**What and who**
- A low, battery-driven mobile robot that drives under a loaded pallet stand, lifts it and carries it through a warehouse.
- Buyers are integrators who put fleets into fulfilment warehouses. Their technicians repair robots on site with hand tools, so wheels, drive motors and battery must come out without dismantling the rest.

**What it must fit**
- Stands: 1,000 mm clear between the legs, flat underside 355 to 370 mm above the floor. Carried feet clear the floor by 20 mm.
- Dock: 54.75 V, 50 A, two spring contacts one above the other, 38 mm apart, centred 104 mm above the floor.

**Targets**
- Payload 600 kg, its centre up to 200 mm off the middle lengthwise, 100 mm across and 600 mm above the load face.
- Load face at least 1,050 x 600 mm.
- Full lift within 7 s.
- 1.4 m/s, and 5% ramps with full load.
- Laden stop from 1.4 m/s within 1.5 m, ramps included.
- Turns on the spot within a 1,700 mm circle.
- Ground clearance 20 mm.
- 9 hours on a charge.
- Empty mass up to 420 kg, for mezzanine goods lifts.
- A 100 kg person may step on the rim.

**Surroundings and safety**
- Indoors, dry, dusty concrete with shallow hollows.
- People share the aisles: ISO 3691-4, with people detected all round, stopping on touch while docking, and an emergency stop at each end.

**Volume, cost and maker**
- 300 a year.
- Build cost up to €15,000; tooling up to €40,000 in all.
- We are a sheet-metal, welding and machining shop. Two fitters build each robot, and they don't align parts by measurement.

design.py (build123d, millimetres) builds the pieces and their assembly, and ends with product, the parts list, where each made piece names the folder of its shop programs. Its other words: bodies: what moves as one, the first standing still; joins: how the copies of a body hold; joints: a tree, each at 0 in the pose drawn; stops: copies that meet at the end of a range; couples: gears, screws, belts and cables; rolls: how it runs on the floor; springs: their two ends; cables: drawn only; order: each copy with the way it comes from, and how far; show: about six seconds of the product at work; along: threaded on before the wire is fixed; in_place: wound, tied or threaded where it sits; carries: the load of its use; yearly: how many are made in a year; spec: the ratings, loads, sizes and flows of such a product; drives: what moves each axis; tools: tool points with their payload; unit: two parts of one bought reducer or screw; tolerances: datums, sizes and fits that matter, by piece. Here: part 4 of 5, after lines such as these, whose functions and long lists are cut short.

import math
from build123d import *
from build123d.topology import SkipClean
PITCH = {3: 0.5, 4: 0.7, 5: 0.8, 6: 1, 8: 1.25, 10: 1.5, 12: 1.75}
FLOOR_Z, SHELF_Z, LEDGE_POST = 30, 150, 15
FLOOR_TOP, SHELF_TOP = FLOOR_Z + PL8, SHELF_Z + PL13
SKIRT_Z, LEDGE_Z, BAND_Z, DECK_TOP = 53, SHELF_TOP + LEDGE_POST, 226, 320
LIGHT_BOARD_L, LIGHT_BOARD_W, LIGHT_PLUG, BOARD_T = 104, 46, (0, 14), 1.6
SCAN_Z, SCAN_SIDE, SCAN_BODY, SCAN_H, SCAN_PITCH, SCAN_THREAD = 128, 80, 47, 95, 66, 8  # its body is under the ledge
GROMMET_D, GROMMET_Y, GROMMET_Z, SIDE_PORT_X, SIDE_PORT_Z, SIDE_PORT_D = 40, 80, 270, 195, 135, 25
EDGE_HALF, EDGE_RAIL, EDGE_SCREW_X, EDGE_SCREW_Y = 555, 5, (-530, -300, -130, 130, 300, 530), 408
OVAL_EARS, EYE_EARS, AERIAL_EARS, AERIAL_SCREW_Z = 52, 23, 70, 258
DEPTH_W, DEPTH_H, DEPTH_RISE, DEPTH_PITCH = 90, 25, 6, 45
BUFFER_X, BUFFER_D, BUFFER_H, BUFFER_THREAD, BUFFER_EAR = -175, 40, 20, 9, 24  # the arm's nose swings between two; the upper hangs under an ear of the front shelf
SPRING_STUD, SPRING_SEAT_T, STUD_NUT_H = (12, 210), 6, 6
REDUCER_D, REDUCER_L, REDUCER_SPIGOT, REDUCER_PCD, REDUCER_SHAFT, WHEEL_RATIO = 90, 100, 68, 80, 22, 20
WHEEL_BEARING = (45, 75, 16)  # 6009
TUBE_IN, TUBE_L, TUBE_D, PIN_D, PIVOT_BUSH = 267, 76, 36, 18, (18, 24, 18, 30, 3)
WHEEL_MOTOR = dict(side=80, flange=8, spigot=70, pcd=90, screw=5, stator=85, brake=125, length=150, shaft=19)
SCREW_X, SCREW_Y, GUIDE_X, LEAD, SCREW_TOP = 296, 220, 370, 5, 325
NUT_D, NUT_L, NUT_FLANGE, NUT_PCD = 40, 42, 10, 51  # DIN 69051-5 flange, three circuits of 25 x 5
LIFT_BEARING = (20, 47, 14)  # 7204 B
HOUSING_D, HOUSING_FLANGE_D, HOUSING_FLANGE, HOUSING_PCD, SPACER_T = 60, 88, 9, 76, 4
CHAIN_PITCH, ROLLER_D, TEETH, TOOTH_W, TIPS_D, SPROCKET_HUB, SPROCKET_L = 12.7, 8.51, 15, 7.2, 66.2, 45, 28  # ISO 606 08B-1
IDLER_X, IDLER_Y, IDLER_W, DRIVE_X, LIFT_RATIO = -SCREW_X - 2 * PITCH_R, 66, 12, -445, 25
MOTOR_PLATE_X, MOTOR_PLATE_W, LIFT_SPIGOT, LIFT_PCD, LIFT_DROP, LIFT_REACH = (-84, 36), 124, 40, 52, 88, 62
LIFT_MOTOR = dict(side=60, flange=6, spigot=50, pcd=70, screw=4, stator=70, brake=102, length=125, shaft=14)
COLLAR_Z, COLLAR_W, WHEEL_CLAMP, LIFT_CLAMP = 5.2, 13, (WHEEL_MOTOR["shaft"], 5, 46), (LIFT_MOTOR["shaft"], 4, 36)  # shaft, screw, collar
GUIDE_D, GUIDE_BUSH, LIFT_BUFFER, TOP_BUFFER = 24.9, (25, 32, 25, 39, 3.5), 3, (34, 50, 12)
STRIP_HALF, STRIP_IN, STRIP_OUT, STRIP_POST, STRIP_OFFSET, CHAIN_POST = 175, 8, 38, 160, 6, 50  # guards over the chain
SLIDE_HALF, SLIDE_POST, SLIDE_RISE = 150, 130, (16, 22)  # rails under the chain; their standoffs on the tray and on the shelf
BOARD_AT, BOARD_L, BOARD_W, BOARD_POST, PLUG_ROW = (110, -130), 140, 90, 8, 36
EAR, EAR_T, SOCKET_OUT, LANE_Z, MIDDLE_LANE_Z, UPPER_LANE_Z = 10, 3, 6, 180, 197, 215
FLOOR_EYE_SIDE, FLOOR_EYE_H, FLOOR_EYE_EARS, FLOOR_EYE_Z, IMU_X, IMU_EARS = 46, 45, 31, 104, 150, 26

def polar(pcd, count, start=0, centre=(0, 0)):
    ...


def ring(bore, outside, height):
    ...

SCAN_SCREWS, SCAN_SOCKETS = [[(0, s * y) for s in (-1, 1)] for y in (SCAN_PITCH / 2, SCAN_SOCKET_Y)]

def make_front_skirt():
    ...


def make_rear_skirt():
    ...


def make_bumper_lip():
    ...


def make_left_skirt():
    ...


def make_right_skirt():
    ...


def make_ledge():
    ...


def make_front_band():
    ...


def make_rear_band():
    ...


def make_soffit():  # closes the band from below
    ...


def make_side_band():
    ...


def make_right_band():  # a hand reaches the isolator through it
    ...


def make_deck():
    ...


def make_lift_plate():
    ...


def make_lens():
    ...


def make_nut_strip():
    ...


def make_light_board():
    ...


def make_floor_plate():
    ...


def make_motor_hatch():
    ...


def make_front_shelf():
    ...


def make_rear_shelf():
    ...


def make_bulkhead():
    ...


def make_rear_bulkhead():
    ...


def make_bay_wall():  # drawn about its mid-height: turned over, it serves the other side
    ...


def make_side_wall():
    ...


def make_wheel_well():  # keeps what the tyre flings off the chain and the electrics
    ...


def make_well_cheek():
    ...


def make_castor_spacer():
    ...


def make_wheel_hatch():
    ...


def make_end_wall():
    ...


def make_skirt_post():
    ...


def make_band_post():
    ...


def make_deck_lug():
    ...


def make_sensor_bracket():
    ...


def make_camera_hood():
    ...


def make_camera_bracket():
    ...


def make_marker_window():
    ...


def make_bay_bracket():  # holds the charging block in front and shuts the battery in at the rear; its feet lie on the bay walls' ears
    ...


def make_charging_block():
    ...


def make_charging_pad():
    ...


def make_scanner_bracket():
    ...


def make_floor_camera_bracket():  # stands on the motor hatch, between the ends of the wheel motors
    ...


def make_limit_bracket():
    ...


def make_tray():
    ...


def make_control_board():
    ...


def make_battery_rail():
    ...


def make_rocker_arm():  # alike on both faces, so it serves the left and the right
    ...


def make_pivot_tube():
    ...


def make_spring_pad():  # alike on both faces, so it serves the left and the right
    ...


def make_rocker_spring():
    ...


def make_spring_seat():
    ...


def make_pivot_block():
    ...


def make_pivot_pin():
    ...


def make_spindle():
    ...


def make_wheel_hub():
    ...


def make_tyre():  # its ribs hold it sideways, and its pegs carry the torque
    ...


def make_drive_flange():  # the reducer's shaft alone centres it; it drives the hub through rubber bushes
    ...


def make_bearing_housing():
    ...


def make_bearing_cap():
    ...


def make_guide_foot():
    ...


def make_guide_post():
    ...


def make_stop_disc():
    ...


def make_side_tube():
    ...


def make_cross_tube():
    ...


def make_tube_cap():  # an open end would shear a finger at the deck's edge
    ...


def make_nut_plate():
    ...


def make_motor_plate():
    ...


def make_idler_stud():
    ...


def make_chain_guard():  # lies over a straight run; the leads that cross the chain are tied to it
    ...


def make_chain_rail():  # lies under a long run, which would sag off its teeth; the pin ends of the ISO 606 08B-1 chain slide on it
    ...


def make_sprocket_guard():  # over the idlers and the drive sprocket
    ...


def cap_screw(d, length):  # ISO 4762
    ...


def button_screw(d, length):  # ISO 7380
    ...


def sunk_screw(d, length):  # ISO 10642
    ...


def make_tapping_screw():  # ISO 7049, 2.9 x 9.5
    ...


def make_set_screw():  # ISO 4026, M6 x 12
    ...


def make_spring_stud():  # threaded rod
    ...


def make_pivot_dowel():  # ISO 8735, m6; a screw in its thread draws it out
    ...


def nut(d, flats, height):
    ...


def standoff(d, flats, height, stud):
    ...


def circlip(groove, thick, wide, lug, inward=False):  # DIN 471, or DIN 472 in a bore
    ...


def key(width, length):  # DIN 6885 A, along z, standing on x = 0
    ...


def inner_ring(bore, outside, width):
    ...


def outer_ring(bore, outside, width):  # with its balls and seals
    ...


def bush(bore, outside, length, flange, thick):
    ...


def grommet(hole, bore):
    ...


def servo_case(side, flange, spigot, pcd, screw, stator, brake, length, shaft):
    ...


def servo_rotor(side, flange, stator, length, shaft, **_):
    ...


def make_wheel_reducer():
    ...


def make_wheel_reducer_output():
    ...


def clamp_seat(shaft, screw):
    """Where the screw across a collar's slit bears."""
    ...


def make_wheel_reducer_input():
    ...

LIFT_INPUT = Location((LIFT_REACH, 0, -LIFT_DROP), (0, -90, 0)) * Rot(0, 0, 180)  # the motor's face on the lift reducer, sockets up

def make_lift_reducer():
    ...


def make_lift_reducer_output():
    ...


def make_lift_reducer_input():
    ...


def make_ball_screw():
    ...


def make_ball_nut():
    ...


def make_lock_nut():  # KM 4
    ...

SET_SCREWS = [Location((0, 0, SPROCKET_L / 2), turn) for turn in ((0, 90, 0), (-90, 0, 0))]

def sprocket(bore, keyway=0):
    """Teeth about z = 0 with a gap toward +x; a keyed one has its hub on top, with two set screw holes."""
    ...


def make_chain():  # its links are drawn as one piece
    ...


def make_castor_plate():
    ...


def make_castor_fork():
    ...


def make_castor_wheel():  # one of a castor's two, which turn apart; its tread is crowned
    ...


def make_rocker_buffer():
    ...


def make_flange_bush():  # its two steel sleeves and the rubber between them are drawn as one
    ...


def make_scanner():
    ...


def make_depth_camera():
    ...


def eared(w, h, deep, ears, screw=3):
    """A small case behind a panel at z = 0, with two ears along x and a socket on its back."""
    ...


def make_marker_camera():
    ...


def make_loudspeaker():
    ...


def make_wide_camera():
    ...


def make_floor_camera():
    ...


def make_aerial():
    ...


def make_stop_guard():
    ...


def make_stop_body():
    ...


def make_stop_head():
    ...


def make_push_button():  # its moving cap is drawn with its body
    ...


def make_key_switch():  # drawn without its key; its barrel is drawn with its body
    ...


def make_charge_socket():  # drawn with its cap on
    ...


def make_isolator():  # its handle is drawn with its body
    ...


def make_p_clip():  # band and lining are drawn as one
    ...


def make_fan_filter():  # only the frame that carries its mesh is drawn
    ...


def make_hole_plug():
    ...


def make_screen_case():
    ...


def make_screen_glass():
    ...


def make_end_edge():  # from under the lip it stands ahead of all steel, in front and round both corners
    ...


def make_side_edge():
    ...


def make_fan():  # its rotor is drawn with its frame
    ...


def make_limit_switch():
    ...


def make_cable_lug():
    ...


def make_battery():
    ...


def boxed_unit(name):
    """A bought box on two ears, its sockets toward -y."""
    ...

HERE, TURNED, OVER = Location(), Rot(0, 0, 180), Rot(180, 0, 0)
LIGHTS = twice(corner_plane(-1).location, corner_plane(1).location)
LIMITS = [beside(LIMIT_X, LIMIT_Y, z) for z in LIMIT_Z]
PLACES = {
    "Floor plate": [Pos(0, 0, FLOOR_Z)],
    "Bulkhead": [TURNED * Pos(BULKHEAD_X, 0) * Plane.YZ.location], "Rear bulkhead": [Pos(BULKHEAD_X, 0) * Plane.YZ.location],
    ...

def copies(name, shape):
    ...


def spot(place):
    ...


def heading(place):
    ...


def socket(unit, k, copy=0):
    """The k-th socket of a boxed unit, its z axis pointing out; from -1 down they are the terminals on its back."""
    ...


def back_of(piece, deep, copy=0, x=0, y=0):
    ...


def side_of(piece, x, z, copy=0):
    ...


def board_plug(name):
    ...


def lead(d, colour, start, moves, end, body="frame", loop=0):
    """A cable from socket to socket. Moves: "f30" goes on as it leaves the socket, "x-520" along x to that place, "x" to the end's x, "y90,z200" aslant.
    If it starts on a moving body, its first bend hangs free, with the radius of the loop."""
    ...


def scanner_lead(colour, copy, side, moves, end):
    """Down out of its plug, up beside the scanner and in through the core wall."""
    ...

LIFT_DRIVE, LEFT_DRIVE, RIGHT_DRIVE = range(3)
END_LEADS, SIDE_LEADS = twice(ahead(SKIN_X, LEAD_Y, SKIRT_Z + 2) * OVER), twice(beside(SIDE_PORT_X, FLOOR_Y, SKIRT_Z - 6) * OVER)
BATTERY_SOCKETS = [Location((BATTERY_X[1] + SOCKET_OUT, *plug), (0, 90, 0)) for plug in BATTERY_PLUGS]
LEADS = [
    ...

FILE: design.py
    lead(4, "grey", socket("Converter 12 V", 1), "x410 z225 y-5 x-120 z150 x-215 y245 y270,z x-330 y x", socket("Radio", 3)),
    # CAN, looped through the drives together with their 24 V and the stop, torque-off and brake lines
    lead(5, "violet", socket("Navigation computer", 1), "y-45 x z255 y50 z y", socket("Servo drive", 5, RIGHT_DRIVE)),
    lead(5, "violet", socket("Servo drive", 4, RIGHT_DRIVE), "y60 x y", socket("Servo drive", 7, LEFT_DRIVE)),
    lead(5, "violet", socket("Servo drive", 4, LEFT_DRIVE), "y60 x y", socket("Servo drive", 7, LIFT_DRIVE)),
    lead(4, "violet", socket("Servo drive", 5, LIFT_DRIVE), "y68 x-156,z188 y35 z214 x y z", board_plug("CAN 1")),
    lead(4, "violet", BATTERY_SOCKETS[0], "x625 z170 x535 z220 x y z", board_plug("CAN 2")),
    # Stop circuit
    lead(4, "yellow", socket("Safety controller", 6), "y65 x y", socket("Servo drive", 7, RIGHT_DRIVE)),
    lead(4, "yellow", socket("Drive contactor", 2), "x345 y315 z215 y70 z245 x295 z x y", socket("Safety controller", 11)),
    lead(4, "yellow", back_of("Stop button body", 44), "x-605 y-90 x-540 y-35 z230 x z260 y65 z y", socket("Safety controller", 7)),
    lead(4, "yellow", back_of("Stop button body", 44, 1), "x600 z235 y90 z265 x460 z230 y60 x145 z180 x z y", socket("Safety controller", 10)),
    lead(4, "yellow", back_of("Push button", 36, 1), "x605 y-70 x555 z220 x z250 y70 z y", socket("Safety controller", 9)),
    lead(4, "yellow", back_of("Brake release", 36), "x605 y235,z276 y84 x540 z229 y20 x y74,z y", socket("Safety controller", 14)),
    lead(4, "yellow", back_of("Charge socket", 30, 0, 0, 4), "x611 y225,z281 y130 y100,z275 y68 x540 z235 y36 x y79,z y", socket("Safety controller", 15)),
    lead(4, "green", socket("Servo drive", 6, RIGHT_DRIVE), "y48 z241 x z y", socket("Safety controller", 17)),
    lead(4, "green", socket("Servo drive", 6, LEFT_DRIVE), "y68 x0,z x y", socket("Safety controller", 12)),
    lead(3, "yellow", END_LEADS[0], "x-655 z170 x-585 y90 x-510 z230 x y60 z y", socket("Safety controller", 0)),
    lead(3, "yellow", END_LEADS[1], "x655 z170 x585 y-75 x280 y75 z200 x z y", socket("Safety controller", 4)),
    lead(3, "yellow", SIDE_LEADS[0], "y-385 z130 y-25 z200 y70 x z y", socket("Safety controller", 2)),
    lead(3, "yellow", SIDE_LEADS[1], "y385 z135 y350 z173 y240 x110,z y55 x y", socket("Safety controller", 1)),
    scanner_lead("yellow", 0, -1, "x-200 y-230 z y45 x y", socket("Safety controller", 8)),
    scanner_lead("yellow", 1, -1, "x415 y4 z221 x y72,z y", socket("Safety controller", 3)),

    # Network, cameras and the other sensors
    scanner_lead("blue", 0, 1, "x-435 z220 y z x", socket("Network switch", 0)),
    scanner_lead("blue", 1, 1, "x385 z235 x245 z y260 x-335 y x", socket("Network switch", 1)),
    lead(5, "blue", socket("Network switch", 2), "x-435 y-55 z225 x z y", socket("Navigation computer", 10)),
    lead(5, "blue", socket("Radio", 2), "x-410 z235 x-450 y z x", socket("Network switch", 3)),
    lead(5, "blue", socket("Network switch", 5), "x-450 z230 x-205 z262 y53 x z y", socket("Safety controller", 13)),
    lead(3, "black", back_of("Aerial", 22, 0, 0, BAND_Z + 14 - AERIAL_SCREW_Z), "x-600 z260 y85 x-570 y65 x-450 y310 x-325 y z x", socket("Radio", 1)),
    lead(3, "black", back_of("Aerial", 22, 1, 0, BAND_Z + 14 - AERIAL_SCREW_Z), "x620 z270 y80 x460 y100 z230 x210 y215 x-160 y x-325 z x", socket("Radio", 0)),
    lead(4, "black", back_of("Depth camera", SOCKET_OUT), "x-605 y-205 z235 y-90 z265 x-545 y-50 z230 x z y", socket("Navigation computer", 9)),
    lead(4, "black", back_of("Depth camera", SOCKET_OUT, 1), "x-605 z235 y220 z265 y-70 x-560 z230 x y-40 z y", socket("Navigation computer", 6)),
    lead(4, "black", back_of("Marker camera", 40), "x-585 y75 x-555 z230 y-60 x z y", socket("Navigation computer", 8)),
    lead(4, "black", back_of("Wide camera", 30), "x-605 y70 x-550 y-40 z225 x z y", socket("Navigation computer", 7)),
    lead(4, "black", back_of("Floor camera", FLOOR_EYE_H + SOCKET_OUT), "z192 x y-50 y-68,z y", socket("Navigation computer", 5)),
    lead(4, "black", back_of("Inertial unit", 24), "z205 x y-55 z y", socket("Navigation computer", 4)),
    lead(4, "black", back_of("Screen", 26), "y-395 x195 z140 y-260 z175 y-60 x-30 z210 x z y", socket("Navigation computer", 3)),
    lead(3, "black", back_of("Loudspeaker", 40), "x585 z260 y80 x460 y0 z230 x z250 y-50 z y", socket("Navigation computer", 2)),
    # Control board
    lead(4, "white", back_of("Light board", 0, 0, *LIGHT_PLUG), "f25 y-305 x-580 y-270 x-610 y-80 x-565 z230 x y z", board_plug("light 1")),
    lead(4, "white", back_of("Light board", 0, 1, *LIGHT_PLUG), "f25 y250 x-605 y85 x-565 z225 y-75 x y z", board_plug("light 2")),
    lead(4, "white", back_of("Light board", 0, 2, *LIGHT_PLUG), "f25 y305 x605 y85 x565 y-45 z225 x y z", board_plug("light 3")),
    lead(4, "white", back_of("Light board", 0, 3, *LIGHT_PLUG), "f25 y-250 x605 y-85 x565 z225 y-55 x y z", board_plug("light 4")),
    lead(3, "white", side_of("Fan", -30, 12), "x-120 z227 y-235 x y z", board_plug("fan 1")),
    lead(3, "white", side_of("Fan", -30, 12, 1), "x120 z225 y285 z155 y-5 z205 y-145 x y z", board_plug("fan 2")),
    lead(3, "white", socket("Charge contactor", 0), "x-425 z230 x110 z250 x y z", board_plug("charge coil")),
    lead(4, "white", LIMITS[0] * Pos(0, 0, 24), "y-365 x120 y-325,z231 y-205 y-180,z215 y x z", board_plug("lower limit")),
    lead(4, "white", LIMITS[1] * Pos(0, 0, 24), "y-365 x180 y-330 z230 y-305 x132,y-275 y-160 z200 x y z", board_plug("upper limit")),
    # Power button
    lead(3, "white", back_of("Push button", 36), "x610 y-220,z260 y x562 z174 x625 z x", BATTERY_SOCKETS[1]),
]


if __name__ == "__main__":
    assembly = Compound(children=[
        *copies("Floor plate", make_floor_plate()),  # Floor plate
        *copies("Bulkhead", make_bulkhead()),  # Bulkhead
        *copies("Rear bulkhead", make_rear_bulkhead()),  # Rear bulkhead
        *copies("Bay wall", make_bay_wall()),  # Bay wall
        *copies("Front shelf", make_front_shelf()),  # Front shelf
        *copies("Rear shelf", make_rear_shelf()),  # Rear shelf
        *copies("Side wall", make_side_wall()),  # Side wall
        *copies("End wall", make_end_wall()),  # End wall
        *copies("Wheel well", make_wheel_well()),  # Wheel well
        *copies("Well cheek", make_well_cheek()),  # Well cheek
        *copies("Skirt post", make_skirt_post()),  # Skirt post
        *copies("Band post", make_band_post()),  # Band post
        *copies("Deck lug", make_deck_lug()),  # Deck lug
        *copies("Castor spacer", make_castor_spacer()),  # Castor spacer
        *copies("Castor plate", make_castor_plate()),  # Castor plate
        *copies("Castor fork", make_castor_fork()),  # Castor fork
        *copies("Castor wheel", make_castor_wheel()),  # Castor wheel
        *copies("Castor bolt", cap_screw(8, 40)),  # Castor bolt
        *copies("Rocker arm", make_rocker_arm()),  # Rocker arm
        *copies("Pivot tube", make_pivot_tube()),  # Pivot tube
        *copies("Spring pad", make_spring_pad()),  # Spring pad
        *copies("Rocker spring", make_rocker_spring()),  # Rocker spring
        *copies("Spring seat", make_spring_seat()),  # Spring seat
        *copies("Spring stud", make_spring_stud()),  # Spring stud
        *copies("Stud nut", nut(SPRING_STUD[0], 18, STUD_NUT_H)),  # Stud nut
        *copies("Pivot bush", bush(*PIVOT_BUSH)),  # Pivot bush
        *copies("Pivot block", make_pivot_block()),  # Pivot block
        *copies("Pivot pin", make_pivot_pin()),  # Pivot pin
        *copies("Pin circlip", circlip(17, 1.2, 2.2, 3.9)),  # Pin circlip
        *copies("Pivot dowel", make_pivot_dowel()),  # Pivot dowel
        *copies("Pivot screw", button_screw(8, 25)),  # Pivot screw
        *copies("Wheel reducer", make_wheel_reducer()),  # Wheel reducer
        *copies("Wheel reducer output", make_wheel_reducer_output()),  # Wheel reducer output
        *copies("Wheel reducer input", make_wheel_reducer_input()),  # Wheel reducer input
        *copies("Wheel clamp screw", cap_screw(5, 16)),  # Wheel clamp screw
        *copies("Wheel key", key(6, 28)),  # Wheel key
        *copies("Wheel motor", servo_case(**WHEEL_MOTOR)),  # Wheel motor
        *copies("Wheel motor rotor", servo_rotor(**WHEEL_MOTOR)),  # Wheel motor rotor
        *copies("Wheel motor screw", cap_screw(5, 16)),  # Wheel motor screw
        *copies("Spindle", make_spindle()),  # Spindle
        *copies("Spindle screw", cap_screw(6, 35)),  # Spindle screw
        *copies("Wheel bearing inner", inner_ring(*WHEEL_BEARING)),  # Wheel bearing inner
        *copies("Wheel bearing outer", outer_ring(*WHEEL_BEARING)),  # Wheel bearing outer
        *copies("Spindle circlip", circlip(42.5, 1.75, 4, 6.7)),  # Spindle circlip
        *copies("Hub circlip", circlip(78, 2.5, 5.5, 7.8, inward=True)),  # Hub circlip
        *copies("Wheel hub", make_wheel_hub()),  # Wheel hub
        *copies("Tyre", make_tyre()),  # Tyre
        *copies("Drive flange", make_drive_flange()),  # Drive flange
        *copies("Flange bush", make_flange_bush()),  # Flange bush
        *copies("Wheel screw", button_screw(6, 20)),  # Wheel screw
        *copies("Wheel hatch", make_wheel_hatch()),  # Wheel hatch
        *copies("Hatch screw", button_screw(4, 8)),  # Hatch screw
        *copies("Motor hatch", make_motor_hatch()),  # Motor hatch
        *copies("Motor hatch screw", sunk_screw(4, 12)),  # Motor hatch screw
        *copies("Rocker buffer", make_rocker_buffer()),  # Rocker buffer
        *copies("Buffer screw", sunk_screw(8, 16)),  # Buffer screw
        *copies("Upper buffer screw", sunk_screw(8, 20)),  # Upper buffer screw
        *copies("Bearing housing", make_bearing_housing()),  # Bearing housing
        *copies("Bearing cap", make_bearing_cap()),  # Bearing cap
        *copies("Housing screw", cap_screw(6, 20)),  # Housing screw
        *copies("Lift bearing inner", inner_ring(*LIFT_BEARING)),  # Lift bearing inner
        *copies("Lift bearing outer", outer_ring(*LIFT_BEARING)),  # Lift bearing outer
        *copies("Ball screw", make_ball_screw()),  # Ball screw
        *copies("Screw key", key(6, 20)),  # Screw key
        *copies("Screw sprocket", sprocket(20, 6)),  # Screw sprocket
        *copies("Spacer ring", ring(20.1, 28, SPACER_T)),  # Spacer ring
        *copies("Lock nut", make_lock_nut()),  # Lock nut
        *copies("Ball nut", make_ball_nut()),  # Ball nut
        *copies("Ball nut screw", cap_screw(6, 20)),  # Ball nut screw
        *copies("Guide foot", make_guide_foot()),  # Guide foot
        *copies("Guide post", make_guide_post()),  # Guide post
        *copies("Post screw", cap_screw(10, 30)),  # Post screw
        *copies("Foot washer", ring(5.3, 10, 1)),  # Foot washer
        *copies("Foot screw", cap_screw(5, 16)),  # Foot screw
        *copies("Lift buffer", ring(24, 34, LIFT_BUFFER)),  # Lift buffer
        *copies("Top buffer", ring(*TOP_BUFFER)),  # Top buffer
        *copies("Stop disc", make_stop_disc()),  # Stop disc
        *copies("Stop screw", button_screw(10, 20)),  # Stop screw
        *copies("Guide bush", bush(*GUIDE_BUSH)),  # Guide bush
        *copies("Side tube", make_side_tube()),  # Side tube
        *copies("Cross tube", make_cross_tube()),  # Cross tube
        *copies("Tube cap", make_tube_cap()),  # Tube cap
        *copies("Plate lug", make_deck_lug()),  # Plate lug
        *copies("Nut plate", make_nut_plate()),  # Nut plate
        *copies("Lift plate", make_lift_plate()),  # Lift plate
        *copies("Plate screw", sunk_screw(8, 16)),  # Plate screw
        *copies("Motor plate", make_motor_plate()),  # Motor plate
        *copies("Lift reducer", make_lift_reducer()),  # Lift reducer
        *copies("Lift reducer output", make_lift_reducer_output()),  # Lift reducer output
        *copies("Lift reducer input", make_lift_reducer_input()),  # Lift reducer input
        *copies("Lift clamp screw", cap_screw(4, 12)),  # Lift clamp screw
        *copies("Lift motor", servo_case(**LIFT_MOTOR)),  # Lift motor
        *copies("Lift motor rotor", servo_rotor(**LIFT_MOTOR)),  # Lift motor rotor
        *copies("Lift motor screw", cap_screw(4, 12)),  # Lift motor screw
        *copies("Lift reducer screw", cap_screw(5, 12)),  # Lift reducer screw
        *copies("Drive key", key(5, 20)),  # Drive key
        *copies("Drive sprocket", sprocket(16, 5)),  # Drive sprocket
        *copies("Set screw", make_set_screw()),  # Set screw
        *copies("Washer", ring(8.4, 24, 2)),  # Washer
        *copies("Motor plate screw", cap_screw(8, 25)),  # Motor plate screw
        *copies("Draw screw", cap_screw(5, 65)),  # Draw screw
        *copies("Idler stud", make_idler_stud()),  # Idler stud
        *copies("Idler bearing", inner_ring(17, 40, IDLER_W)),  # Idler bearing
        *copies("Idler sprocket", sprocket(24.5)),  # Idler sprocket
        *copies("Idler screw", cap_screw(8, 55)),  # Idler screw
        *copies("Chain", make_chain()),  # Chain
        *copies("Side rail standoff", standoff(4, 7, SLIDE_RISE[0], 8)),  # Side rail standoff
        *copies("End rail standoff", standoff(4, 7, SLIDE_RISE[1], 8)),  # End rail standoff
        *copies("Chain rail", make_chain_rail()),  # Chain rail
        *copies("Chain rail screw", button_screw(4, 12)),  # Chain rail screw
        *copies("Guard standoff", standoff(4, 7, CHAIN_POST, 8)),  # Guard standoff
        *copies("Chain guard", make_chain_guard()),  # Chain guard
        *copies("Sprocket guard", make_sprocket_guard()),  # Sprocket guard
        *copies("Guard screw", button_screw(4, 8)),  # Guard screw
        *copies("Limit bracket", make_limit_bracket()),  # Limit bracket
        *copies("Limit switch", make_limit_switch()),  # Limit switch
        *copies("Limit nut", nut(12, 18, 6)),  # Limit nut
        *copies("Limit bracket screw", cap_screw(5, 10)),  # Limit bracket screw
        *copies("Tray", make_tray()),  # Tray
        *copies("Tray screw", button_screw(6, 16)),  # Tray screw
        *copies("Servo drive", boxed_unit("Servo drive")),  # Servo drive
        *copies("Safety controller", boxed_unit("Safety controller")),  # Safety controller
        *copies("Navigation computer", boxed_unit("Navigation computer")),  # Navigation computer
        *copies("Network switch", boxed_unit("Network switch")),  # Network switch
        *copies("Charge contactor", boxed_unit("Charge contactor")),  # Charge contactor
        *copies("Radio", boxed_unit("Radio")),  # Radio
        *copies("Brake chopper", boxed_unit("Brake chopper")),  # Brake chopper
        *copies("Drive contactor", boxed_unit("Drive contactor")),  # Drive contactor
        *copies("Fuse panel", boxed_unit("Fuse panel")),  # Fuse panel
        *copies("Main fuse", boxed_unit("Main fuse")),  # Main fuse
        *copies("Converter 12 V", boxed_unit("Converter 12 V")),  # Converter 12 V
        *copies("Converter 24 V", boxed_unit("Converter 24 V")),  # Converter 24 V
        *copies("Unit screw", cap_screw(4, 10)),  # Unit screw
        *copies("Board standoff", standoff(3, 5.5, BOARD_POST, 6)),  # Board standoff
        *copies("Control board", make_control_board()),  # Control board
        *copies("Board screw", cap_screw(3, 6)),  # Board screw
        *copies("Floor camera bracket", make_floor_camera_bracket()),  # Floor camera bracket
        *copies("Floor camera", make_floor_camera()),  # Floor camera
        *copies("Inertial unit", eared(36, 36, 18, IMU_EARS, 4)),  # Inertial unit
        *copies("Floor unit screw", cap_screw(4, 8)),  # Floor unit screw
        *copies("Fan", make_fan()),  # Fan
        *copies("Fan screw", cap_screw(4, 30)),  # Fan screw
        *copies("Fan filter", make_fan_filter()),  # Fan filter
        *copies("Isolator", make_isolator()),  # Isolator
        *copies("Switch screw", cap_screw(4, 8)),  # Switch screw
        *copies("Lead clip", make_p_clip()),  # Lead clip
        *copies("Lead clip screw", button_screw(5, 10)),  # Lead clip screw
        *copies("Grommet", grommet(GROMMET_D, 34)),  # Grommet
        *copies("Side grommet", grommet(SIDE_PORT_D, 19)),  # Side grommet
        *copies("Battery rail", make_battery_rail()),  # Battery rail
        *copies("Rail screw", sunk_screw(4, 16)),  # Rail screw
        *copies("Battery", make_battery()),  # Battery
        *copies("Battery screw", button_screw(6, 12)),  # Battery screw
        *copies("Bay bracket", make_bay_bracket()),  # Bay bracket
        *copies("Bay screw", button_screw(4, 10)),  # Bay screw
        *copies("Charging block", make_charging_block()),  # Charging block
        *copies("Charging pad", make_charging_pad()),  # Charging pad
        *copies("Cable lug", make_cable_lug()),  # Cable lug
        *copies("Lug screw", button_screw(6, 10)),  # Lug screw
        *copies("Charging screw", cap_screw(4, 12)),  # Charging screw
        *copies("Scanner bracket", make_scanner_bracket()),  # Scanner bracket
        *copies("Scanner", make_scanner()),  # Scanner
        *copies("Scanner screw", cap_screw(5, 10)),  # Scanner screw
        *copies("Scanner bracket screw", button_screw(5, 10)),  # Scanner bracket screw
        *copies("Side touch edge", make_side_edge()),  # Side touch edge
        *copies("Edge screw", button_screw(5, 16)),  # Edge screw
        *copies("Sensor bracket", make_sensor_bracket()),  # Sensor bracket
        *copies("Sensor bracket screw", button_screw(4, 10)),  # Sensor bracket screw
        *copies("Camera hood", make_camera_hood()),  # Camera hood
        *copies("Camera bracket", make_camera_bracket()),  # Camera bracket
        *copies("Depth camera", make_depth_camera()),  # Depth camera
        *copies("Depth camera screw", cap_screw(3, 10)),  # Depth camera screw
        *copies("Camera bracket screw", cap_screw(3, 8)),  # Camera bracket screw
        *copies("Marker camera", make_marker_camera()),  # Marker camera
        *copies("Loudspeaker", make_loudspeaker()),  # Loudspeaker
        *copies("Marker window", make_marker_window()),  # Marker window
        *copies("Wide camera", make_wide_camera()),  # Wide camera
        *copies("Aerial", make_aerial()),  # Aerial
        *copies("Sensor screw", cap_screw(3, 6)),  # Sensor screw
        *copies("Ledge standoff", standoff(4, 7, LEDGE_POST, 8)),  # Ledge standoff
        *copies("Ledge", make_ledge()),  # Ledge
        *copies("Ledge screw", button_screw(4, 8)),  # Ledge screw
        *copies("Front skirt", make_front_skirt()),  # Front skirt
        *copies("Rear skirt", make_rear_skirt()),  # Rear skirt
        *copies("Left skirt", make_left_skirt()),  # Left skirt
        *copies("Right skirt", make_right_skirt()),  # Right skirt
        *copies("Bumper lip", make_bumper_lip()),  # Bumper lip
        *copies("End touch edge", make_end_edge()),  # End touch edge
        *copies("Screen", make_screen_case()),  # Screen
        *copies("Screen glass", make_screen_glass()),  # Screen glass
        *copies("Screen screw", button_screw(3, 8)),  # Screen screw
        *copies("Screen nut", nut(3, 5.5, 2.4)),  # Screen nut
        *copies("Front band", make_front_band()),  # Front band
        *copies("Rear band", make_rear_band()),  # Rear band
        *copies("Soffit", make_soffit()),  # Soffit
        *copies("Side band", make_side_band()),  # Side band
        *copies("Right band", make_right_band()),  # Right band
        *copies("Hole plug", make_hole_plug()),  # Hole plug
        *copies("Cover screw", button_screw(4, 8)),  # Cover screw
        *copies("Lens", make_lens()),  # Lens
        *copies("Light board", make_light_board()),  # Light board
        *copies("Light board screw", make_tapping_screw()),  # Light board screw
        *copies("Nut strip", make_nut_strip()),  # Nut strip
        *copies("Light screw", button_screw(3, 8)),  # Light screw
        *copies("Stop button guard", make_stop_guard()),  # Stop button guard
        *copies("Stop button body", make_stop_body()),  # Stop button body
        *copies("Stop button head", make_stop_head()),  # Stop button head
        *copies("Stop button nut", nut(22, 27, 6)),  # Stop button nut
        *copies("Push button", make_push_button()),  # Push button
        *copies("Push button nut", nut(22, 25, 3)),  # Push button nut
        *copies("Brake release", make_key_switch()),  # Brake release
        *copies("Brake release nut", nut(22, 27, 6)),  # Brake release nut
        *copies("Charge socket", make_charge_socket()),  # Charge socket
        *copies("Charge socket nut", nut(22, 27, 6)),  # Charge socket nut
        *copies("Deck", make_deck()),  # Deck
        *copies("Deck screw", sunk_screw(8, 20)),  # Deck screw
    ])


# ---------------------------------------------------------------- The product

S235, DC01, C45, AL5052, AL6061, ACETAL = "mild steel S235", "steel DC01", "steel C45", "aluminium 5052-H32", "aluminium 6061-T6", "acetal (POM)"
FRAME_PAINT, SKIRT_PAINT, BAND_PAINT, TOP_PAINT = "#3b3c3e paint", "#696866 paint", "#504f4e paint", "#807d79 paint"
CASTOR = "twin-wheel swivel castor 100 x 25 polyurethane, crowned, plate 100 x 85, height 125, 400 kg"
WHEEL_SERVO = "brushless servo motor 80 mm, 48 V 750 W, 2.4 N m at 3000 rpm, spring brake 3.2 N m, two-channel safety encoder"
LIFT_SERVO = "brushless servo motor 60 mm, 48 V 400 W, 1.27 N m at 3000 rpm, spring brake 1.5 N m, absolute encoder"
WHEEL_REDUCER = "planetary reducer 90 mm, 20:1, 120 N m, sealed"
LIFT_REDUCER = "right-angle planetary reducer 60 mm, 25:1, 40 N m, sealed"
BALL_SCREW = "ball screw and nut 25 x 5, thread 122 long, three circuits, wipers, 13 kN, journal 20 k5, flange tapped M6"
BEARING_6009, BEARING_7204 = "ball bearing 6009-2RS, 45 x 75 x 16", "angular contact ball bearing 7204 B-2RS, 20 x 47 x 14"
IDLER = "idler sprocket 08B-1, 15 teeth, on a ball bearing of bore 17"
STOP_BUTTON = "low-profile emergency stop switch for a 22 mm hole, mushroom 36 across and 18 high, two NC contacts 24 V 3 A"
PUSH_BUTTON = "panel push button 22 mm, momentary, flush, lit 24 V"
KEY_SWITCH_UNIT = "key switch 22 mm, two contacts 24 V 3 A, key comes out only when off"
CHARGE_SOCKET_UNIT = "two-pole charging socket for a 22 mm hole, 60 V 20 A, finger-safe, with cap and two pilot contacts that its plug opens"
SCREEN_UNIT = "5 inch touch screen, panel mounted, USB 5 V 2.5 W"
ABOVE, BELOW, FORWARD, LEFT = [0, 0, 1], [0, 0, -1], [-1, 0, 0], [0, -1, 0]


def made(folder, material, finish):
    return {"folder": folder, "material": material, "finish": finish}


def bought(name, material, finish, grams, **more):
    return {"bought": name, "material": material, "finish": finish, "grams": grams, **more}


def threads(d, points, z0, z1, male=False, pitch=None, at=HERE):
    return [{"male": male, "d": d, "pitch": pitch or PITCH[d], "from": spot(at * Pos(x, y, z0)), "to": spot(at * Pos(x, y, z1))} for x, y in points]


def bought_standoff(height, grams):
    return bought(f"male-female hexagon standoff M4 x {height} + 8, 7 across flats, brass", "brass", "brass", grams, threads=threads(4, [(0, 0)], -1.05, -8, male=True) + threads(4, [(0, 0)], height, height - 8))


def each(*names, k=0, of=1):
    """The copies of these pieces: all, or the k-th of so many equal shares."""
    return [f"{n}-{i + 1}" for n in names for size in [len(PLACES[n]) // of] for i in range(k * size, (k + 1) * size)]


def place_of(copy):
    name, _, number = copy.rpartition("-")
    return PLACES[name][int(number) - 1]


def joined(how, many, few):
    """Joins each of the first copies to its share of the second."""
    return [[a, few[i * len(few) // len(many)], how] for i, a in enumerate(many)]


def put(names, way=ABOVE, travel=350):
    return {"put": names, "from": way, "travel": travel}


def along(names, travel=40, sign=1):
    """Steps that bring the copies in along their own z axes, those of one direction together."""
    ways = {}
    for name in names:
        ways.setdefault(tuple(sign * v for v in heading(place_of(name))), []).append(name)
    return [put(some, list(way), travel) for way, some in ways.items()]


def group(name, *steps):
    return {"group": name, "steps": list(steps)}


def turned(way, k):
    return [-way[0], -way[1], way[2]] if k else way


def drive_unit(k, side):
    mine = lambda *names: each(*names, k=k, of=2)
    out, inside = turned(LEFT, k), turned(LEFT, 1 - k)
    bearings = [put([a, b], out, 60) for a, b in zip(mine("Wheel bearing inner"), mine("Wheel bearing outer"))]
    foot_nut, *seat_nuts = mine("Stud nut")
    return [
        group(f"{side} rocker", {"put": mine("Rocker arm")}, put(mine("Pivot tube"), out, 60), put(mine("Spring pad"), out, 30), *along(mine("Pivot bush"), 25),
              put(mine("Pivot block"), BELOW, 100), put(mine("Pivot pin"), out, 140), *along(mine("Pin circlip"), 10)),
        put(mine("Rocker buffer"), [1, 0, 0], 20), *along(mine("Buffer screw", "Upper buffer screw"), 20), put(mine("Spring stud"), ABOVE, 20), put([foot_nut], ABOVE, 220),
        put([f"@{side} rocker"], [1, 0, 0], 870), put(mine("Pivot dowel"), BELOW, 25), *along(mine("Pivot screw"), 30),
        *[put([copy], ABOVE, 180) for copy in (*mine("Rocker spring", "Spring seat"), *seat_nuts)],  # the lower nut draws the spring down to its length, and the upper locks it
        group(f"{side} motor", {"put": mine("Wheel reducer", "Wheel reducer output", "Wheel reducer input")}, put(mine("Wheel key"), turned(FORWARD, 1 - k), 20),
              put(mine("Wheel motor", "Wheel motor rotor"), inside, 40), *along(mine("Wheel motor screw"), 150), *along(mine("Wheel clamp screw"), 60)),
        {"put": [f"@{side} motor"], "path": [[50 * v for v in inside], [0, 0, 280]]}, put(mine("Spindle"), out, 140), *along(mine("Spindle screw")),
        group(f"{side} wheel", {"put": mine("Wheel hub")}, {"put": mine("Tyre"), "in_place": "poured"}, *bearings, put(mine("Hub circlip"), out, 20)),  # the tyre is injected round the hub
        put([f"@{side} wheel"], out, 130), put(mine("Spindle circlip"), out, 20),
        group(f"{side} flange", {"put": mine("Drive flange")}, *along(mine("Flange bush"), 15)), put([f"@{side} flange"], out, 130), *along(mine("Wheel screw")),
        put(mine("Wheel hatch"), out, 60), *along(mine("Hatch screw"), 20)]


def lift_post(k):
    mine = lambda *names: each(*names, k=k, of=4)
    key_way = heading(place_of(mine("Screw key")[0]) * Rot(0, 90, 0))
    return [
        group(f"screw {k + 1}", {"put": mine("Ball screw", "Ball nut")}, put(mine("Screw key"), key_way, 20), *[put(mine(n), BELOW, 80) for n in ("Screw sprocket", "Spacer ring", "Bearing cap")],
              *[put([a, b], BELOW, 50) for a, b in zip(mine("Lift bearing inner"), mine("Lift bearing outer"))], put(mine("Lock nut"), BELOW, 20), put(mine("Bearing housing"), BELOW, 50)),
        put([f"@screw {k + 1}"], ABOVE, 200), *along(mine("Housing screw"), 80),
        group(f"post {k + 1}", {"put": mine("Guide foot")}, put(mine("Guide post"), ABOVE, 50), *along(mine("Post screw"), 50)),
        put([f"@post {k + 1}"], ABOVE, 170), put(mine("Foot washer"), ABOVE, 70)]


def stop_button(k):
    mine = lambda *names: each(*names, k=k, of=2)
    out, inside = turned(FORWARD, k), turned(FORWARD, 1 - k)
    return [put(mine("Stop button guard"), out, 20), put(mine("Stop button body", "Stop button head"), out, 60), put(mine("Stop button nut"), inside, 45)]


def end_covers(k, end):
    mine = lambda *names: each(*names, k=k, of=2)
    out = turned(FORWARD, k)
    lights = [step for n in (2 * k, 2 * k + 1) for one in [lambda name: each(name, k=n, of=4)] for step in (
        group(f"light {n + 1}", {"put": one("Lens")}, *along(one("Light board"), 20, -1), *along(one("Light board screw"), 15)), put([f"@light {n + 1}"], heading(LIGHTS[n] * OVER), 60))]
    buttons = [*along(each("Push button", "Brake release", "Charge socket"), 45), *along(each("Push button nut", "Brake release nut", "Charge socket nut"), 45)] if k else []
    return [
        group(f"{end} skirt", {"put": each(f"{end.title()} skirt")}, put(mine("Bumper lip"), out, 120), put(mine("End touch edge"), BELOW, 20)), put([f"@{end} skirt"], out, 300),
        group(f"{end} band", {"put": each(f"{end.title()} band")}, put(mine("Soffit"), BELOW, 20), *lights, *along(mine("Nut strip"), 12, -1), *along(mine("Light screw"), 15), *buttons),
        put([f"@{end} band"], out, 300)]


def fit(x, y, z, size, ra=1.6):
    return {"at": [x, y, z], "size": size, "ra": ra}


def level(radius, z, within):
    return {"at": [radius, 0, z], "place": within}


def drawing(*features, datum=None):
    return {"general": "ISO 2768-mK", **({"datums": [datum]} if datum else {}), "features": list(features)}


def hinge(name, parent, place, **more):
    return {"name": name, "type": "hinge", "on": parent, "moves": name, "at": spot(place), "axis": heading(place), **more}


HANDS = list(enumerate(("left", "right")))
CORNERS = range(4)
ROLL = Rot(90, 0, 0)  # z to the left: a wheel that turns about it rolls the robot forward
WHEEL_RPM, SCREW_TURN = 3000 / WHEEL_RATIO, 360 / LEAD
SENSOR_SCREWS = each("Sensor screw")

product = {
    "name": "Warehouse lifting mobile robot, 600 kg",
    "yearly": 300,
    "pieces": {
        "Floor plate": made("floor_plate", S235, FRAME_PAINT),
        "Bulkhead": made("bulkhead", S235, FRAME_PAINT),
        "Rear bulkhead": made("rear_bulkhead", S235, FRAME_PAINT),
        "Bay wall": made("bay_wall", S235, FRAME_PAINT),
        "Front shelf": made("front_shelf", S235, FRAME_PAINT),
        "Rear shelf": made("rear_shelf", S235, FRAME_PAINT),
        "Side wall": made("side_wall", S235, FRAME_PAINT),
        "End wall": made("end_wall", S235, FRAME_PAINT),
        "Wheel well": made("wheel_well", DC01, FRAME_PAINT),
        "Well cheek": made("well_cheek", DC01, FRAME_PAINT),
        "Skirt post": made("skirt_post", S235, FRAME_PAINT),
        "Band post": made("band_post", S235, FRAME_PAINT),
        "Deck lug": made("deck_lug", S235, FRAME_PAINT),
        "Castor spacer": made("castor_spacer", AL6061, "aluminium"),
        "Castor plate": bought(CASTOR, "steel", "zinc steel", 650),
        "Castor fork": bought(CASTOR, "steel", "zinc steel", 900),
        "Castor wheel": bought(CASTOR, "polyurethane on cast iron", "#b3362b plastic", 750),
        "Castor bolt": {"bought": "ISO4762 M8x40"},
        "Rocker arm": made("rocker_arm", S235, FRAME_PAINT),
        "Pivot tube": made("pivot_tube", S235, FRAME_PAINT),
        "Spring pad": made("spring_pad", S235, FRAME_PAINT),
        "Rocker spring": made("rocker_spring", "spring steel", "grey steel"),
        "Spring seat": made("spring_seat", S235, "zinc steel"),
        "Spring stud": {"bought": "ROD M12x210"},
        "Stud nut": {"bought": "ISO4035 M12"},
        "Pivot bush": bought("flanged sintered bush 18 x 24 x 18, flange 30 x 3", "sintered bronze", "bronze", 28),
        "Pivot block": made("pivot_block", S235, "zinc steel"),
        "Pivot pin": made("pivot_pin", C45, "bright steel"),
        "Pin circlip": bought("shaft circlip DIN 471 18 x 1.2, groove 17 x 1.3", "spring steel", "blackened steel", 1.1, flexible=True),
        "Pivot dowel": bought("hardened dowel pin with an M5 extraction thread, ISO 8735, 8 m6 x 20", "steel", "bright steel", 6.6),
        "Pivot screw": {"bought": "ISO7380 M8x25"},
        "Wheel reducer": bought(WHEEL_REDUCER, "steel", "#2b2d30 paint", 2600, threads=threads(6, polar(REDUCER_PCD, 4, 45), 0, -16) + threads(5, polar(WHEEL_MOTOR["pcd"], 4, 45), -REDUCER_L, 12 - REDUCER_L)),
        "Wheel reducer output": bought(WHEEL_REDUCER, "steel", "bright steel", 900),
        "Wheel reducer input": bought(WHEEL_REDUCER, "steel", "bright steel", 200, threads=threads(5, [(0, 0)], -5.75, -20, at=clamp_seat(*WHEEL_CLAMP[:2]))),
        "Wheel clamp screw": {"bought": "ISO4762 M5x16"},
        "Wheel key": bought("parallel key DIN6885 A 6 x 6 x 28", "steel C45", "bright steel", 7.5),
        "Wheel motor": bought(WHEEL_SERVO, "aluminium", "black paint", 2700),
        "Wheel motor rotor": bought(WHEEL_SERVO, "steel", "bright steel", 800),
        "Wheel motor screw": {"bought": "ISO4762 M5x16"},
        "Spindle": made("spindle", C45, "blackened steel"),
        "Spindle screw": {"bought": "ISO4762 M6x35"},
        "Wheel bearing inner": bought(BEARING_6009, "bearing steel", "bright steel", 85),
        "Wheel bearing outer": bought(BEARING_6009, "bearing steel", "bright steel", 160),
        "Spindle circlip": bought("shaft circlip DIN 471 45 x 1.75, groove 42.5 x 1.85", "spring steel", "blackened steel", 7.2, flexible=True),
        "Hub circlip": bought("bore circlip DIN 472 75 x 2.5, groove 78 x 2.65", "spring steel", "blackened steel", 22, flexible=True),
        "Wheel hub": made("wheel_hub", S235, "grey steel"),
        "Tyre": made("tyre", "TPU", "#b3362b plastic"),
        "Drive flange": made("drive_flange", C45, "blackened steel"),
        "Flange bush": bought("bonded rubber bush 6 x 14 x 9 with steel sleeves, 80 Shore A, 600 N radial", "steel", "black rubber", 5),
        "Wheel screw": {"bought": "ISO7380 M6x20"},
        "Wheel hatch": made("wheel_hatch", DC01, FRAME_PAINT),
        "Hatch screw": {"bought": "ISO7380 M4x8", "finish": "stainless steel"},
        "Motor hatch": made("motor_hatch", S235, FRAME_PAINT),
        "Motor hatch screw": {"bought": "ISO10642 M4x12"},
        "Rocker buffer": bought("rubber buffer 40 x 20 with an M8 female thread, 70 Shore A", "rubber NR", "black rubber", 45, threads=threads(8, [(0, 0)], 0, BUFFER_THREAD)),
        "Buffer screw": {"bought": "ISO10642 M8x16"},
        "Upper buffer screw": {"bought": "ISO10642 M8x20"},
        "Bearing housing": made("bearing_housing", C45, "blackened steel"),
        "Bearing cap": made("bearing_cap", S235, "zinc steel"),
        "Housing screw": {"bought": "ISO4762 M6x20"},
        "Lift bearing inner": bought(BEARING_7204, "bearing steel", "bright steel", 35),
        "Lift bearing outer": bought(BEARING_7204, "bearing steel", "bright steel", 75),
        "Ball screw": bought(BALL_SCREW, "bearing steel", "bright steel", 620, threads=threads(20, [(0, 0)], -70, -59, male=True, pitch=1)),
        "Screw key": bought("parallel key DIN6885 A 6 x 6 x 20", "steel C45", "bright steel", 5.3),
        "Screw sprocket": bought("sprocket 08B-1, 15 teeth, bore 20, keyway 6", "steel C45", "steel", 341, threads=[t for hole in SET_SCREWS for t in threads(6, [(0, 0)], SPROCKET_HUB / 2, 10, at=hole)]),
        "Spacer ring": bought("bearing spacer ring 20 x 28 x 4, ground", "steel", "bright steel", 9),
        "Lock nut": bought("bearing lock nut KM 4, M20 x 1, self-locking", "steel", "blackened steel", 19, threads=threads(20, [(0, 0)], 0, 6, pitch=1)),
        "Ball nut": bought(BALL_SCREW, "bearing steel", "grey steel", 330, threads=threads(6, polar(NUT_PCD, 4, 45), 0, -NUT_FLANGE)),
        "Ball nut screw": {"bought": "ISO4762 M6x20"},
        "Guide foot": made("guide_foot", C45, "blackened steel"),
        "Guide post": made("guide_post", C45, "bright steel"),
        "Post screw": {"bought": "ISO4762 M10x30"},
        "Foot washer": {"bought": "ISO7089 M5"},
        "Foot screw": {"bought": "ISO4762 M5x16"},
        "Lift buffer": bought("rubber washer 24 x 34 x 3, 90 Shore A", "rubber NBR", "black rubber", 1.6),
        "Top buffer": bought("rubber ring 34 x 50 x 12, 90 Shore A", "rubber NBR", "black rubber", 16),
        "Stop disc": made("stop_disc", S235, "zinc steel"),
        "Stop screw": {"bought": "ISO7380 M10x20"},
        "Guide bush": bought("flanged sintered bush 25 x 32 x 25, flange 39 x 3.5", "sintered bronze", "bronze", 61),
        "Side tube": made("side_tube", S235, "black paint"),
        "Cross tube": made("cross_tube", S235, "black paint"),
        "Tube cap": made("tube_cap", DC01, "black paint"),
        "Plate lug": made("deck_lug", S235, "black paint"),
        "Nut plate": made("nut_plate", S235, "black paint"),
        "Lift plate": made("lift_plate", S235, TOP_PAINT),
        "Plate screw": {"bought": "ISO10642 M8x16"},
        "Motor plate": made("motor_plate", S235, "zinc steel"),
        "Lift reducer": bought(LIFT_REDUCER, "steel", "#2b2d30 paint", 1500, threads=threads(5, polar(LIFT_PCD, 4, 45), 0, -12) + threads(4, polar(LIFT_MOTOR["pcd"], 4, 45), 0, 10, at=LIFT_INPUT)),
        "Lift reducer output": bought(LIFT_REDUCER, "steel", "bright steel", 500),
        "Lift reducer input": bought(LIFT_REDUCER, "steel", "bright steel", 150, threads=threads(4, [(0, 0)], -4.75, -16, at=clamp_seat(*LIFT_CLAMP[:2]))),
        "Lift clamp screw": {"bought": "ISO4762 M4x12"},
        "Lift motor": bought(LIFT_SERVO, "aluminium", "black paint", 1400),
        "Lift motor rotor": bought(LIFT_SERVO, "steel", "bright steel", 400),
        "Lift motor screw": {"bought": "ISO4762 M4x12"},
        "Lift reducer screw": {"bought": "ISO4762 M5x12"},
        "Drive key": bought("parallel key DIN6885 A 5 x 5 x 20", "steel C45", "bright steel", 3.7),
        "Drive sprocket": bought("sprocket 08B-1, 15 teeth, bore 16, keyway 5", "steel C45", "steel", 365, threads=[t for hole in SET_SCREWS for t in threads(6, [(0, 0)], SPROCKET_HUB / 2, 8, at=hole)]),
        "Set screw": {"bought": "ISO4026 M6x12"},
        "Washer": bought("large washer ISO 7093 M8, 8.4 x 24 x 2", "steel", "zinc steel", 6),
        "Motor plate screw": {"bought": "ISO4762 M8x25"},
        "Draw screw": bought("socket head cap screw M5 x 65, threaded up to the head, class 8.8", "steel", "zinc steel", 10, threads=threads(5, [(0, 0)], 0, -65, male=True)),
        "Idler stud": made("idler_stud", C45, "zinc steel"),
        "Idler bearing": bought(IDLER, "bearing steel", "bright steel", 25),
        "Idler sprocket": bought(IDLER, "steel C45", "steel", 130),
        "Idler screw": {"bought": "ISO4762 M8x55"},
        "Chain": bought("roller chain 08B-1, simplex, 196 pitches", "steel", "grey steel", 1740),
        "Side rail standoff": bought_standoff(SLIDE_RISE[0], 5.8),
        "End rail standoff": bought_standoff(SLIDE_RISE[1], 8),
        "Chain rail": made("chain_rail", ACETAL, "white plastic"),
        "Chain rail screw": {"bought": "ISO7380 M4x12"},
        "Guard standoff": bought_standoff(CHAIN_POST, 18),
        "Chain guard": made("chain_guard", S235, "zinc steel"),
        "Sprocket guard": made("sprocket_guard", S235, "zinc steel"),
        "Guard screw": {"bought": "ISO7380 M4x8", "finish": "stainless steel"},
        "Limit bracket": made("limit_bracket", S235, "zinc steel"),
        "Limit switch": bought("inductive proximity switch M12 x 1, 24 V, 4 mm", "brass", "nickel", 25, threads=threads(12, [(0, 0)], -18, 20, male=True, pitch=1)),
        "Limit nut": {"bought": "ISO4035 M12x1"},
        "Limit bracket screw": {"bought": "ISO4762 M5x10"},
        "Tray": made("tray", AL5052, "aluminium"),
        "Tray screw": {"bought": "ISO7380 M6x16"},
        "Servo drive": bought("servo drive 48 V, 25 A, 70 A peak, 24 V logic supply, CANopen, quick stop, safe torque off, brake output, encoder pass-through", "aluminium", "#24272b paint", 620),
        "Safety controller": bought("two-channel safety controller 24 V 6 W, 24 inputs, 12 outputs, speed monitor for two encoders, Ethernet", "PC", "#e8c417 plastic", 380),
        "Navigation computer": bought("fanless navigation computer 12 V 45 W", "aluminium", "#4a5058 paint", 1700),
        "Network switch": bought("Ethernet switch, 5 ports, 24 V 3 W", "steel", "#27456e paint", 230),
        "Charge contactor": bought("two-pole DC contactor 80 A, coil 24 V 3 W", "PA6-GF30 V0", "black plastic", 350),
        "Radio": bought("Wi-Fi client 802.11ac, 12 V 4 W, two aerial sockets", "aluminium", "#d8d8d4 paint", 160),
        "Brake chopper": bought("brake chopper 56 V with resistor 2.2 ohm, 50 W mean, 1.4 kW for 2 s", "aluminium", "aluminium", 350),
        "Drive contactor": bought("two-pole DC contactor 80 A with precharge relay, 22 ohm resistor and mirror contact, coil 24 V 3 W", "PA6-GF30 V0", "black plastic", 400),
        "Fuse panel": bought("fuse panel 58 V, three fused ways with return bar", "PA6-GF30 V0", "#3a3a3a plastic", 330),
        "Main fuse": bought("battery fuse block 58 V, three ways with fuses of 80 A, 63 A and 25 A", "PA6-GF30 V0", "#8a1f1a plastic", 150),

        "Converter 12 V": bought("DC-DC converter 48 V to 12 V, 100 W", "aluminium", "aluminium", 300),
        "Converter 24 V": bought("DC-DC converter 48 V to 24 V, 200 W", "aluminium", "aluminium", 520),
        "Unit screw": {"bought": "ISO4762 M4x10"},
        "Board standoff": bought("male-female hexagon standoff M3 x 8 + 6, 5.5 across flats, brass", "brass", "brass", 1.8, threads=threads(3, [(0, 0)], -0.75, -6, male=True) + threads(3, [(0, 0)], BOARD_POST, BOARD_POST - 6)),
        "Control board": made("control_board", "FR4", "green"),
        "Board screw": {"bought": "ISO4762 M3x6"},
        "Floor camera bracket": made("floor_camera_bracket", S235, "black paint"),
        "Floor camera": bought("marker camera with ring light, focused at 100, 78 x 62 degrees, 60 frames a second, USB 5 V 3 W", "aluminium", "black paint", 130),
        "Inertial unit": bought("six-axis inertial unit, USB 5 V 0.5 W", "aluminium", "#d86a1a paint", 45),
        "Floor unit screw": {"bought": "ISO4762 M4x8"},
        "Fan": bought("axial fan 60 x 60 x 25, 24 V 2 W, 38 m3/h", "PBT-GF30", "black plastic", 64),
        "Fan screw": {"bought": "ISO4762 M4x30"},
        "Fan filter": bought("dust filter for a 60 mm fan, nylon mesh in a magnet frame 76 x 76", "bonded ferrite magnet", "black plastic", 20),
        "Isolator": bought("battery isolator switch 60 V 100 A, flange mounted, lockable", "PA6", "red plastic", 160),
        "Switch screw": {"bought": "ISO4762 M4x8"},
        "Lead clip": bought("rubber-lined P-clip DIN 3016, 8 x 12", "steel", "zinc steel", 5),
        "Lead clip screw": {"bought": "ISO7380 M5x10"},
        "Grommet": bought("rubber grommet, hole 40, bore 34, panel 4.8", "rubber EPDM", "black rubber", 5),
        "Side grommet": bought("rubber grommet, hole 25, bore 19, panel 4.8", "rubber EPDM", "black rubber", 3),
        "Battery rail": made("battery_rail", ACETAL, "white plastic"),
        "Rail screw": {"bought": "ISO10642 M4x16"},
        "Battery": bought("lithium iron phosphate battery 48 V 40 Ah with protection board, thermistor, fuse and an input for a power button", "steel", "#202226 paint", 22000),
        "Battery screw": {"bought": "ISO7380 M6x12"},
        "Bay bracket": made("bay_bracket", S235, "zinc steel"),
        "Bay screw": {"bought": "ISO7380 M4x10"},
        "Charging block": made("charging_block", ACETAL, "#1e1e1e plastic"),
        "Charging pad": made("charging_pad", "copper", "copper"),
        "Cable lug": bought("angled cable lug 16 mm2, M6, tinned", "copper", "tin", 9),
        "Lug screw": {"bought": "ISO7380 M6x10"},
        "Charging screw": {"bought": "ISO4762 M4x12"},
        "Scanner bracket": made("scanner_bracket", S235, "black paint"),
        "Scanner": bought("safety lidar, 270 degree laser scanner, type 3 (IEC 61496), 80 x 80 x 95, switchable fields, two M12 sockets, 24 V 6 W", "aluminium", "#101012 plastic", 500, threads=threads(5, SCAN_SCREWS, 0, SCAN_THREAD)),
        "Scanner screw": {"bought": "ISO4762 M5x10"},
        "Scanner bracket screw": {"bought": "ISO7380 M5x10"},
        "Side touch edge": bought("safety edge 29 x 21 on aluminium rail 5 thick, tapped M5, 1110 long, 8.2 kilohm", "aluminium", "black rubber", 1090, threads=threads(5, [(x, -EDGE_SCREW_Y) for x in EDGE_SCREW_X], FLOOR_TOP, FLOOR_TOP + EDGE_RAIL)),
        "Edge screw": {"bought": "ISO7380 M5x16"},
        "Sensor bracket": made("sensor_bracket", S235, "black paint"),
        "Sensor bracket screw": {"bought": "ISO7380 M4x10"},
        "Camera hood": made("camera_hood", "ABS", "#85868a plastic"),
        "Camera bracket": made("camera_bracket", S235, "black paint"),
        "Depth camera": bought("stereo depth camera 90 x 25 x 25, USB 5 V 3 W", "aluminium", "#141416 paint", 72, threads=threads(3, [(s * DEPTH_PITCH / 2, 0) for s in (-1, 1)], 0, 6)),
        "Depth camera screw": {"bought": "ISO4762 M3x10"},
        "Camera bracket screw": {"bought": "ISO4762 M3x8"},
        "Marker camera": bought("marker camera with red lamps, USB 5 V 3 W", "aluminium", "black paint", 140),
        "Loudspeaker": bought("boxed loudspeaker 4 ohm 3 W", "ABS", "black plastic", 70),
        "Marker window": made("marker_window", "acrylic", "#ff2a2a plastic"),
        "Wide camera": bought("wide-angle camera, USB 5 V 1.5 W", "aluminium", "#0c0c0e paint", 45),
        "Aerial": bought("dual-band Wi-Fi bar antenna", "ABS", "#55565a plastic", 50),
        "Sensor screw": {"bought": "ISO4762 M3x6"},
        "Ledge standoff": bought_standoff(LEDGE_POST, 5.4),
        "Ledge": made("ledge", DC01, SKIRT_PAINT),
        "Ledge screw": {"bought": "ISO7380 M4x8", "finish": "blackened steel"},
        "Front skirt": made("front_skirt", DC01, SKIRT_PAINT),
        "Rear skirt": made("rear_skirt", DC01, SKIRT_PAINT),
        "Left skirt": made("left_skirt", DC01, SKIRT_PAINT),
        "Right skirt": made("right_skirt", DC01, SKIRT_PAINT),
        "Bumper lip": made("bumper_lip", S235, SKIRT_PAINT),
        "End touch edge": bought("self-adhesive safety edge 25 x 7, with 14 x 7 corner legs that switch all round, 1030 long, 8.2 kilohm", "rubber EPDM", "#2c2c2c rubber", 170),
        "Screen": bought(SCREEN_UNIT, "ABS", "#8c8e90 plastic", 170),
        "Screen glass": bought(SCREEN_UNIT, "glass", "#e6eefc plastic", 35),
        "Screen screw": {"bought": "ISO7380 M3x8", "finish": "stainless steel"},
        "Screen nut": {"bought": "ISO4032 M3"},
        "Front band": made("front_band", DC01, BAND_PAINT),
        "Rear band": made("rear_band", DC01, BAND_PAINT),
        "Soffit": made("soffit", DC01, BAND_PAINT),
        "Side band": made("side_band", DC01, BAND_PAINT),
        "Right band": made("right_band", DC01, BAND_PAINT),
        "Hole plug": bought("hole plug 13 mm, flat head, panel 0.8 to 3.2", "PA6", "black plastic", 0.7),
        "Cover screw": {"bought": "ISO7380 M4x8", "finish": "stainless steel"},
        "Lens": made("lens", "PC", "#fff4d2 plastic"),
        "Light board": made("light_board", "FR4", "white"),
        "Light board screw": {"bought": "TAPPING 2.9x9.5"},
        "Nut strip": made("nut_strip", S235, "zinc steel"),
        "Light screw": {"bought": "ISO7380 M3x8", "finish": "stainless steel"},
        "Stop button guard": bought("guard collar 50 mm for a 22 mm stop button", "PA6", "#e9a21b plastic", 9),
        "Stop button body": bought(STOP_BUTTON, "PA6", "black plastic", 30, threads=threads(22, [(0, 0)], -15, -0.5, male=True, pitch=1.5)),
        "Stop button head": bought(STOP_BUTTON, "PA6", "#b8261c plastic", 9),
        "Stop button nut": bought(STOP_BUTTON, "PA6", "grey plastic", 4, threads=threads(22, [(0, 0)], 0, 6, pitch=1.5)),
        "Push button": bought(PUSH_BUTTON, "stainless steel 304", "stainless steel", 34, threads=threads(22, [(0, 0)], -30, 0, male=True, pitch=1)),
        "Push button nut": bought(PUSH_BUTTON, "brass", "nickel", 5, threads=threads(22, [(0, 0)], 0, 3, pitch=1)),
        "Brake release": bought(KEY_SWITCH_UNIT, "PA6", "black plastic", 45, threads=threads(22, [(0, 0)], -30, 0, male=True, pitch=1.5)),
        "Brake release nut": bought(KEY_SWITCH_UNIT, "PA6", "grey plastic", 4, threads=threads(22, [(0, 0)], 0, 6, pitch=1.5)),
        "Charge socket": bought(CHARGE_SOCKET_UNIT, "PA6", "black plastic", 35, threads=threads(22, [(0, 0)], -22, 0, male=True, pitch=1.5)),
        "Charge socket nut": bought(CHARGE_SOCKET_UNIT, "PA6", "grey plastic", 4, threads=threads(22, [(0, 0)], 0, 6, pitch=1.5)),
        "Deck": made("deck", AL5052, TOP_PAINT),
        "Deck screw": {"bought": "ISO10642 M8x20"},
    },
    "bodies": {
        "frame": each("Floor plate"),
        **{f"{side} rocker": each("Rocker arm", "Pivot tube", "Spring pad", "Pivot bush", "Wheel reducer", "Wheel motor", "Wheel motor screw", "Spindle", "Spindle screw", "Wheel bearing inner", "Spindle circlip", k=k, of=2) for k, side in HANDS},
        **{f"{side} wheel": each("Wheel hub", "Tyre", "Wheel bearing outer", "Hub circlip", "Drive flange", "Flange bush", "Wheel screw", "Wheel reducer output", "Wheel key", k=k, of=2) for k, side in HANDS},
        **{f"{side} rotor": each("Wheel motor rotor", "Wheel reducer input", "Wheel clamp screw", k=k, of=2) for k, side in HANDS},
        **{f"castor swivel {k + 1}": each("Castor fork", k=k, of=4) for k in CORNERS},
        **{f"castor wheel {k + 1}": [wheel] for k, wheel in enumerate(each("Castor wheel"))},
        "carrier": each("Side tube", "Cross tube", "Tube cap", "Plate lug", "Nut plate", "Guide bush", "Ball nut", "Ball nut screw", "Lift plate", "Plate screw"),
        **{f"screw {k + 1}": each("Ball screw", "Screw key", "Screw sprocket", "Spacer ring", "Lift bearing inner", "Lock nut", k=k, of=4) for k in CORNERS},
        **{f"idler {k + 1}": each("Idler sprocket", k=k, of=2) for k in (0, 1)},
        "lift shaft": each("Lift reducer output", "Drive key", "Drive sprocket", "Set screw"),
        "lift rotor": each("Lift motor rotor", "Lift reducer input", "Lift clamp screw"),
        **{f"stop button {k + 1}": each("Stop button head", k=k, of=2) for k in (0, 1)},
    },
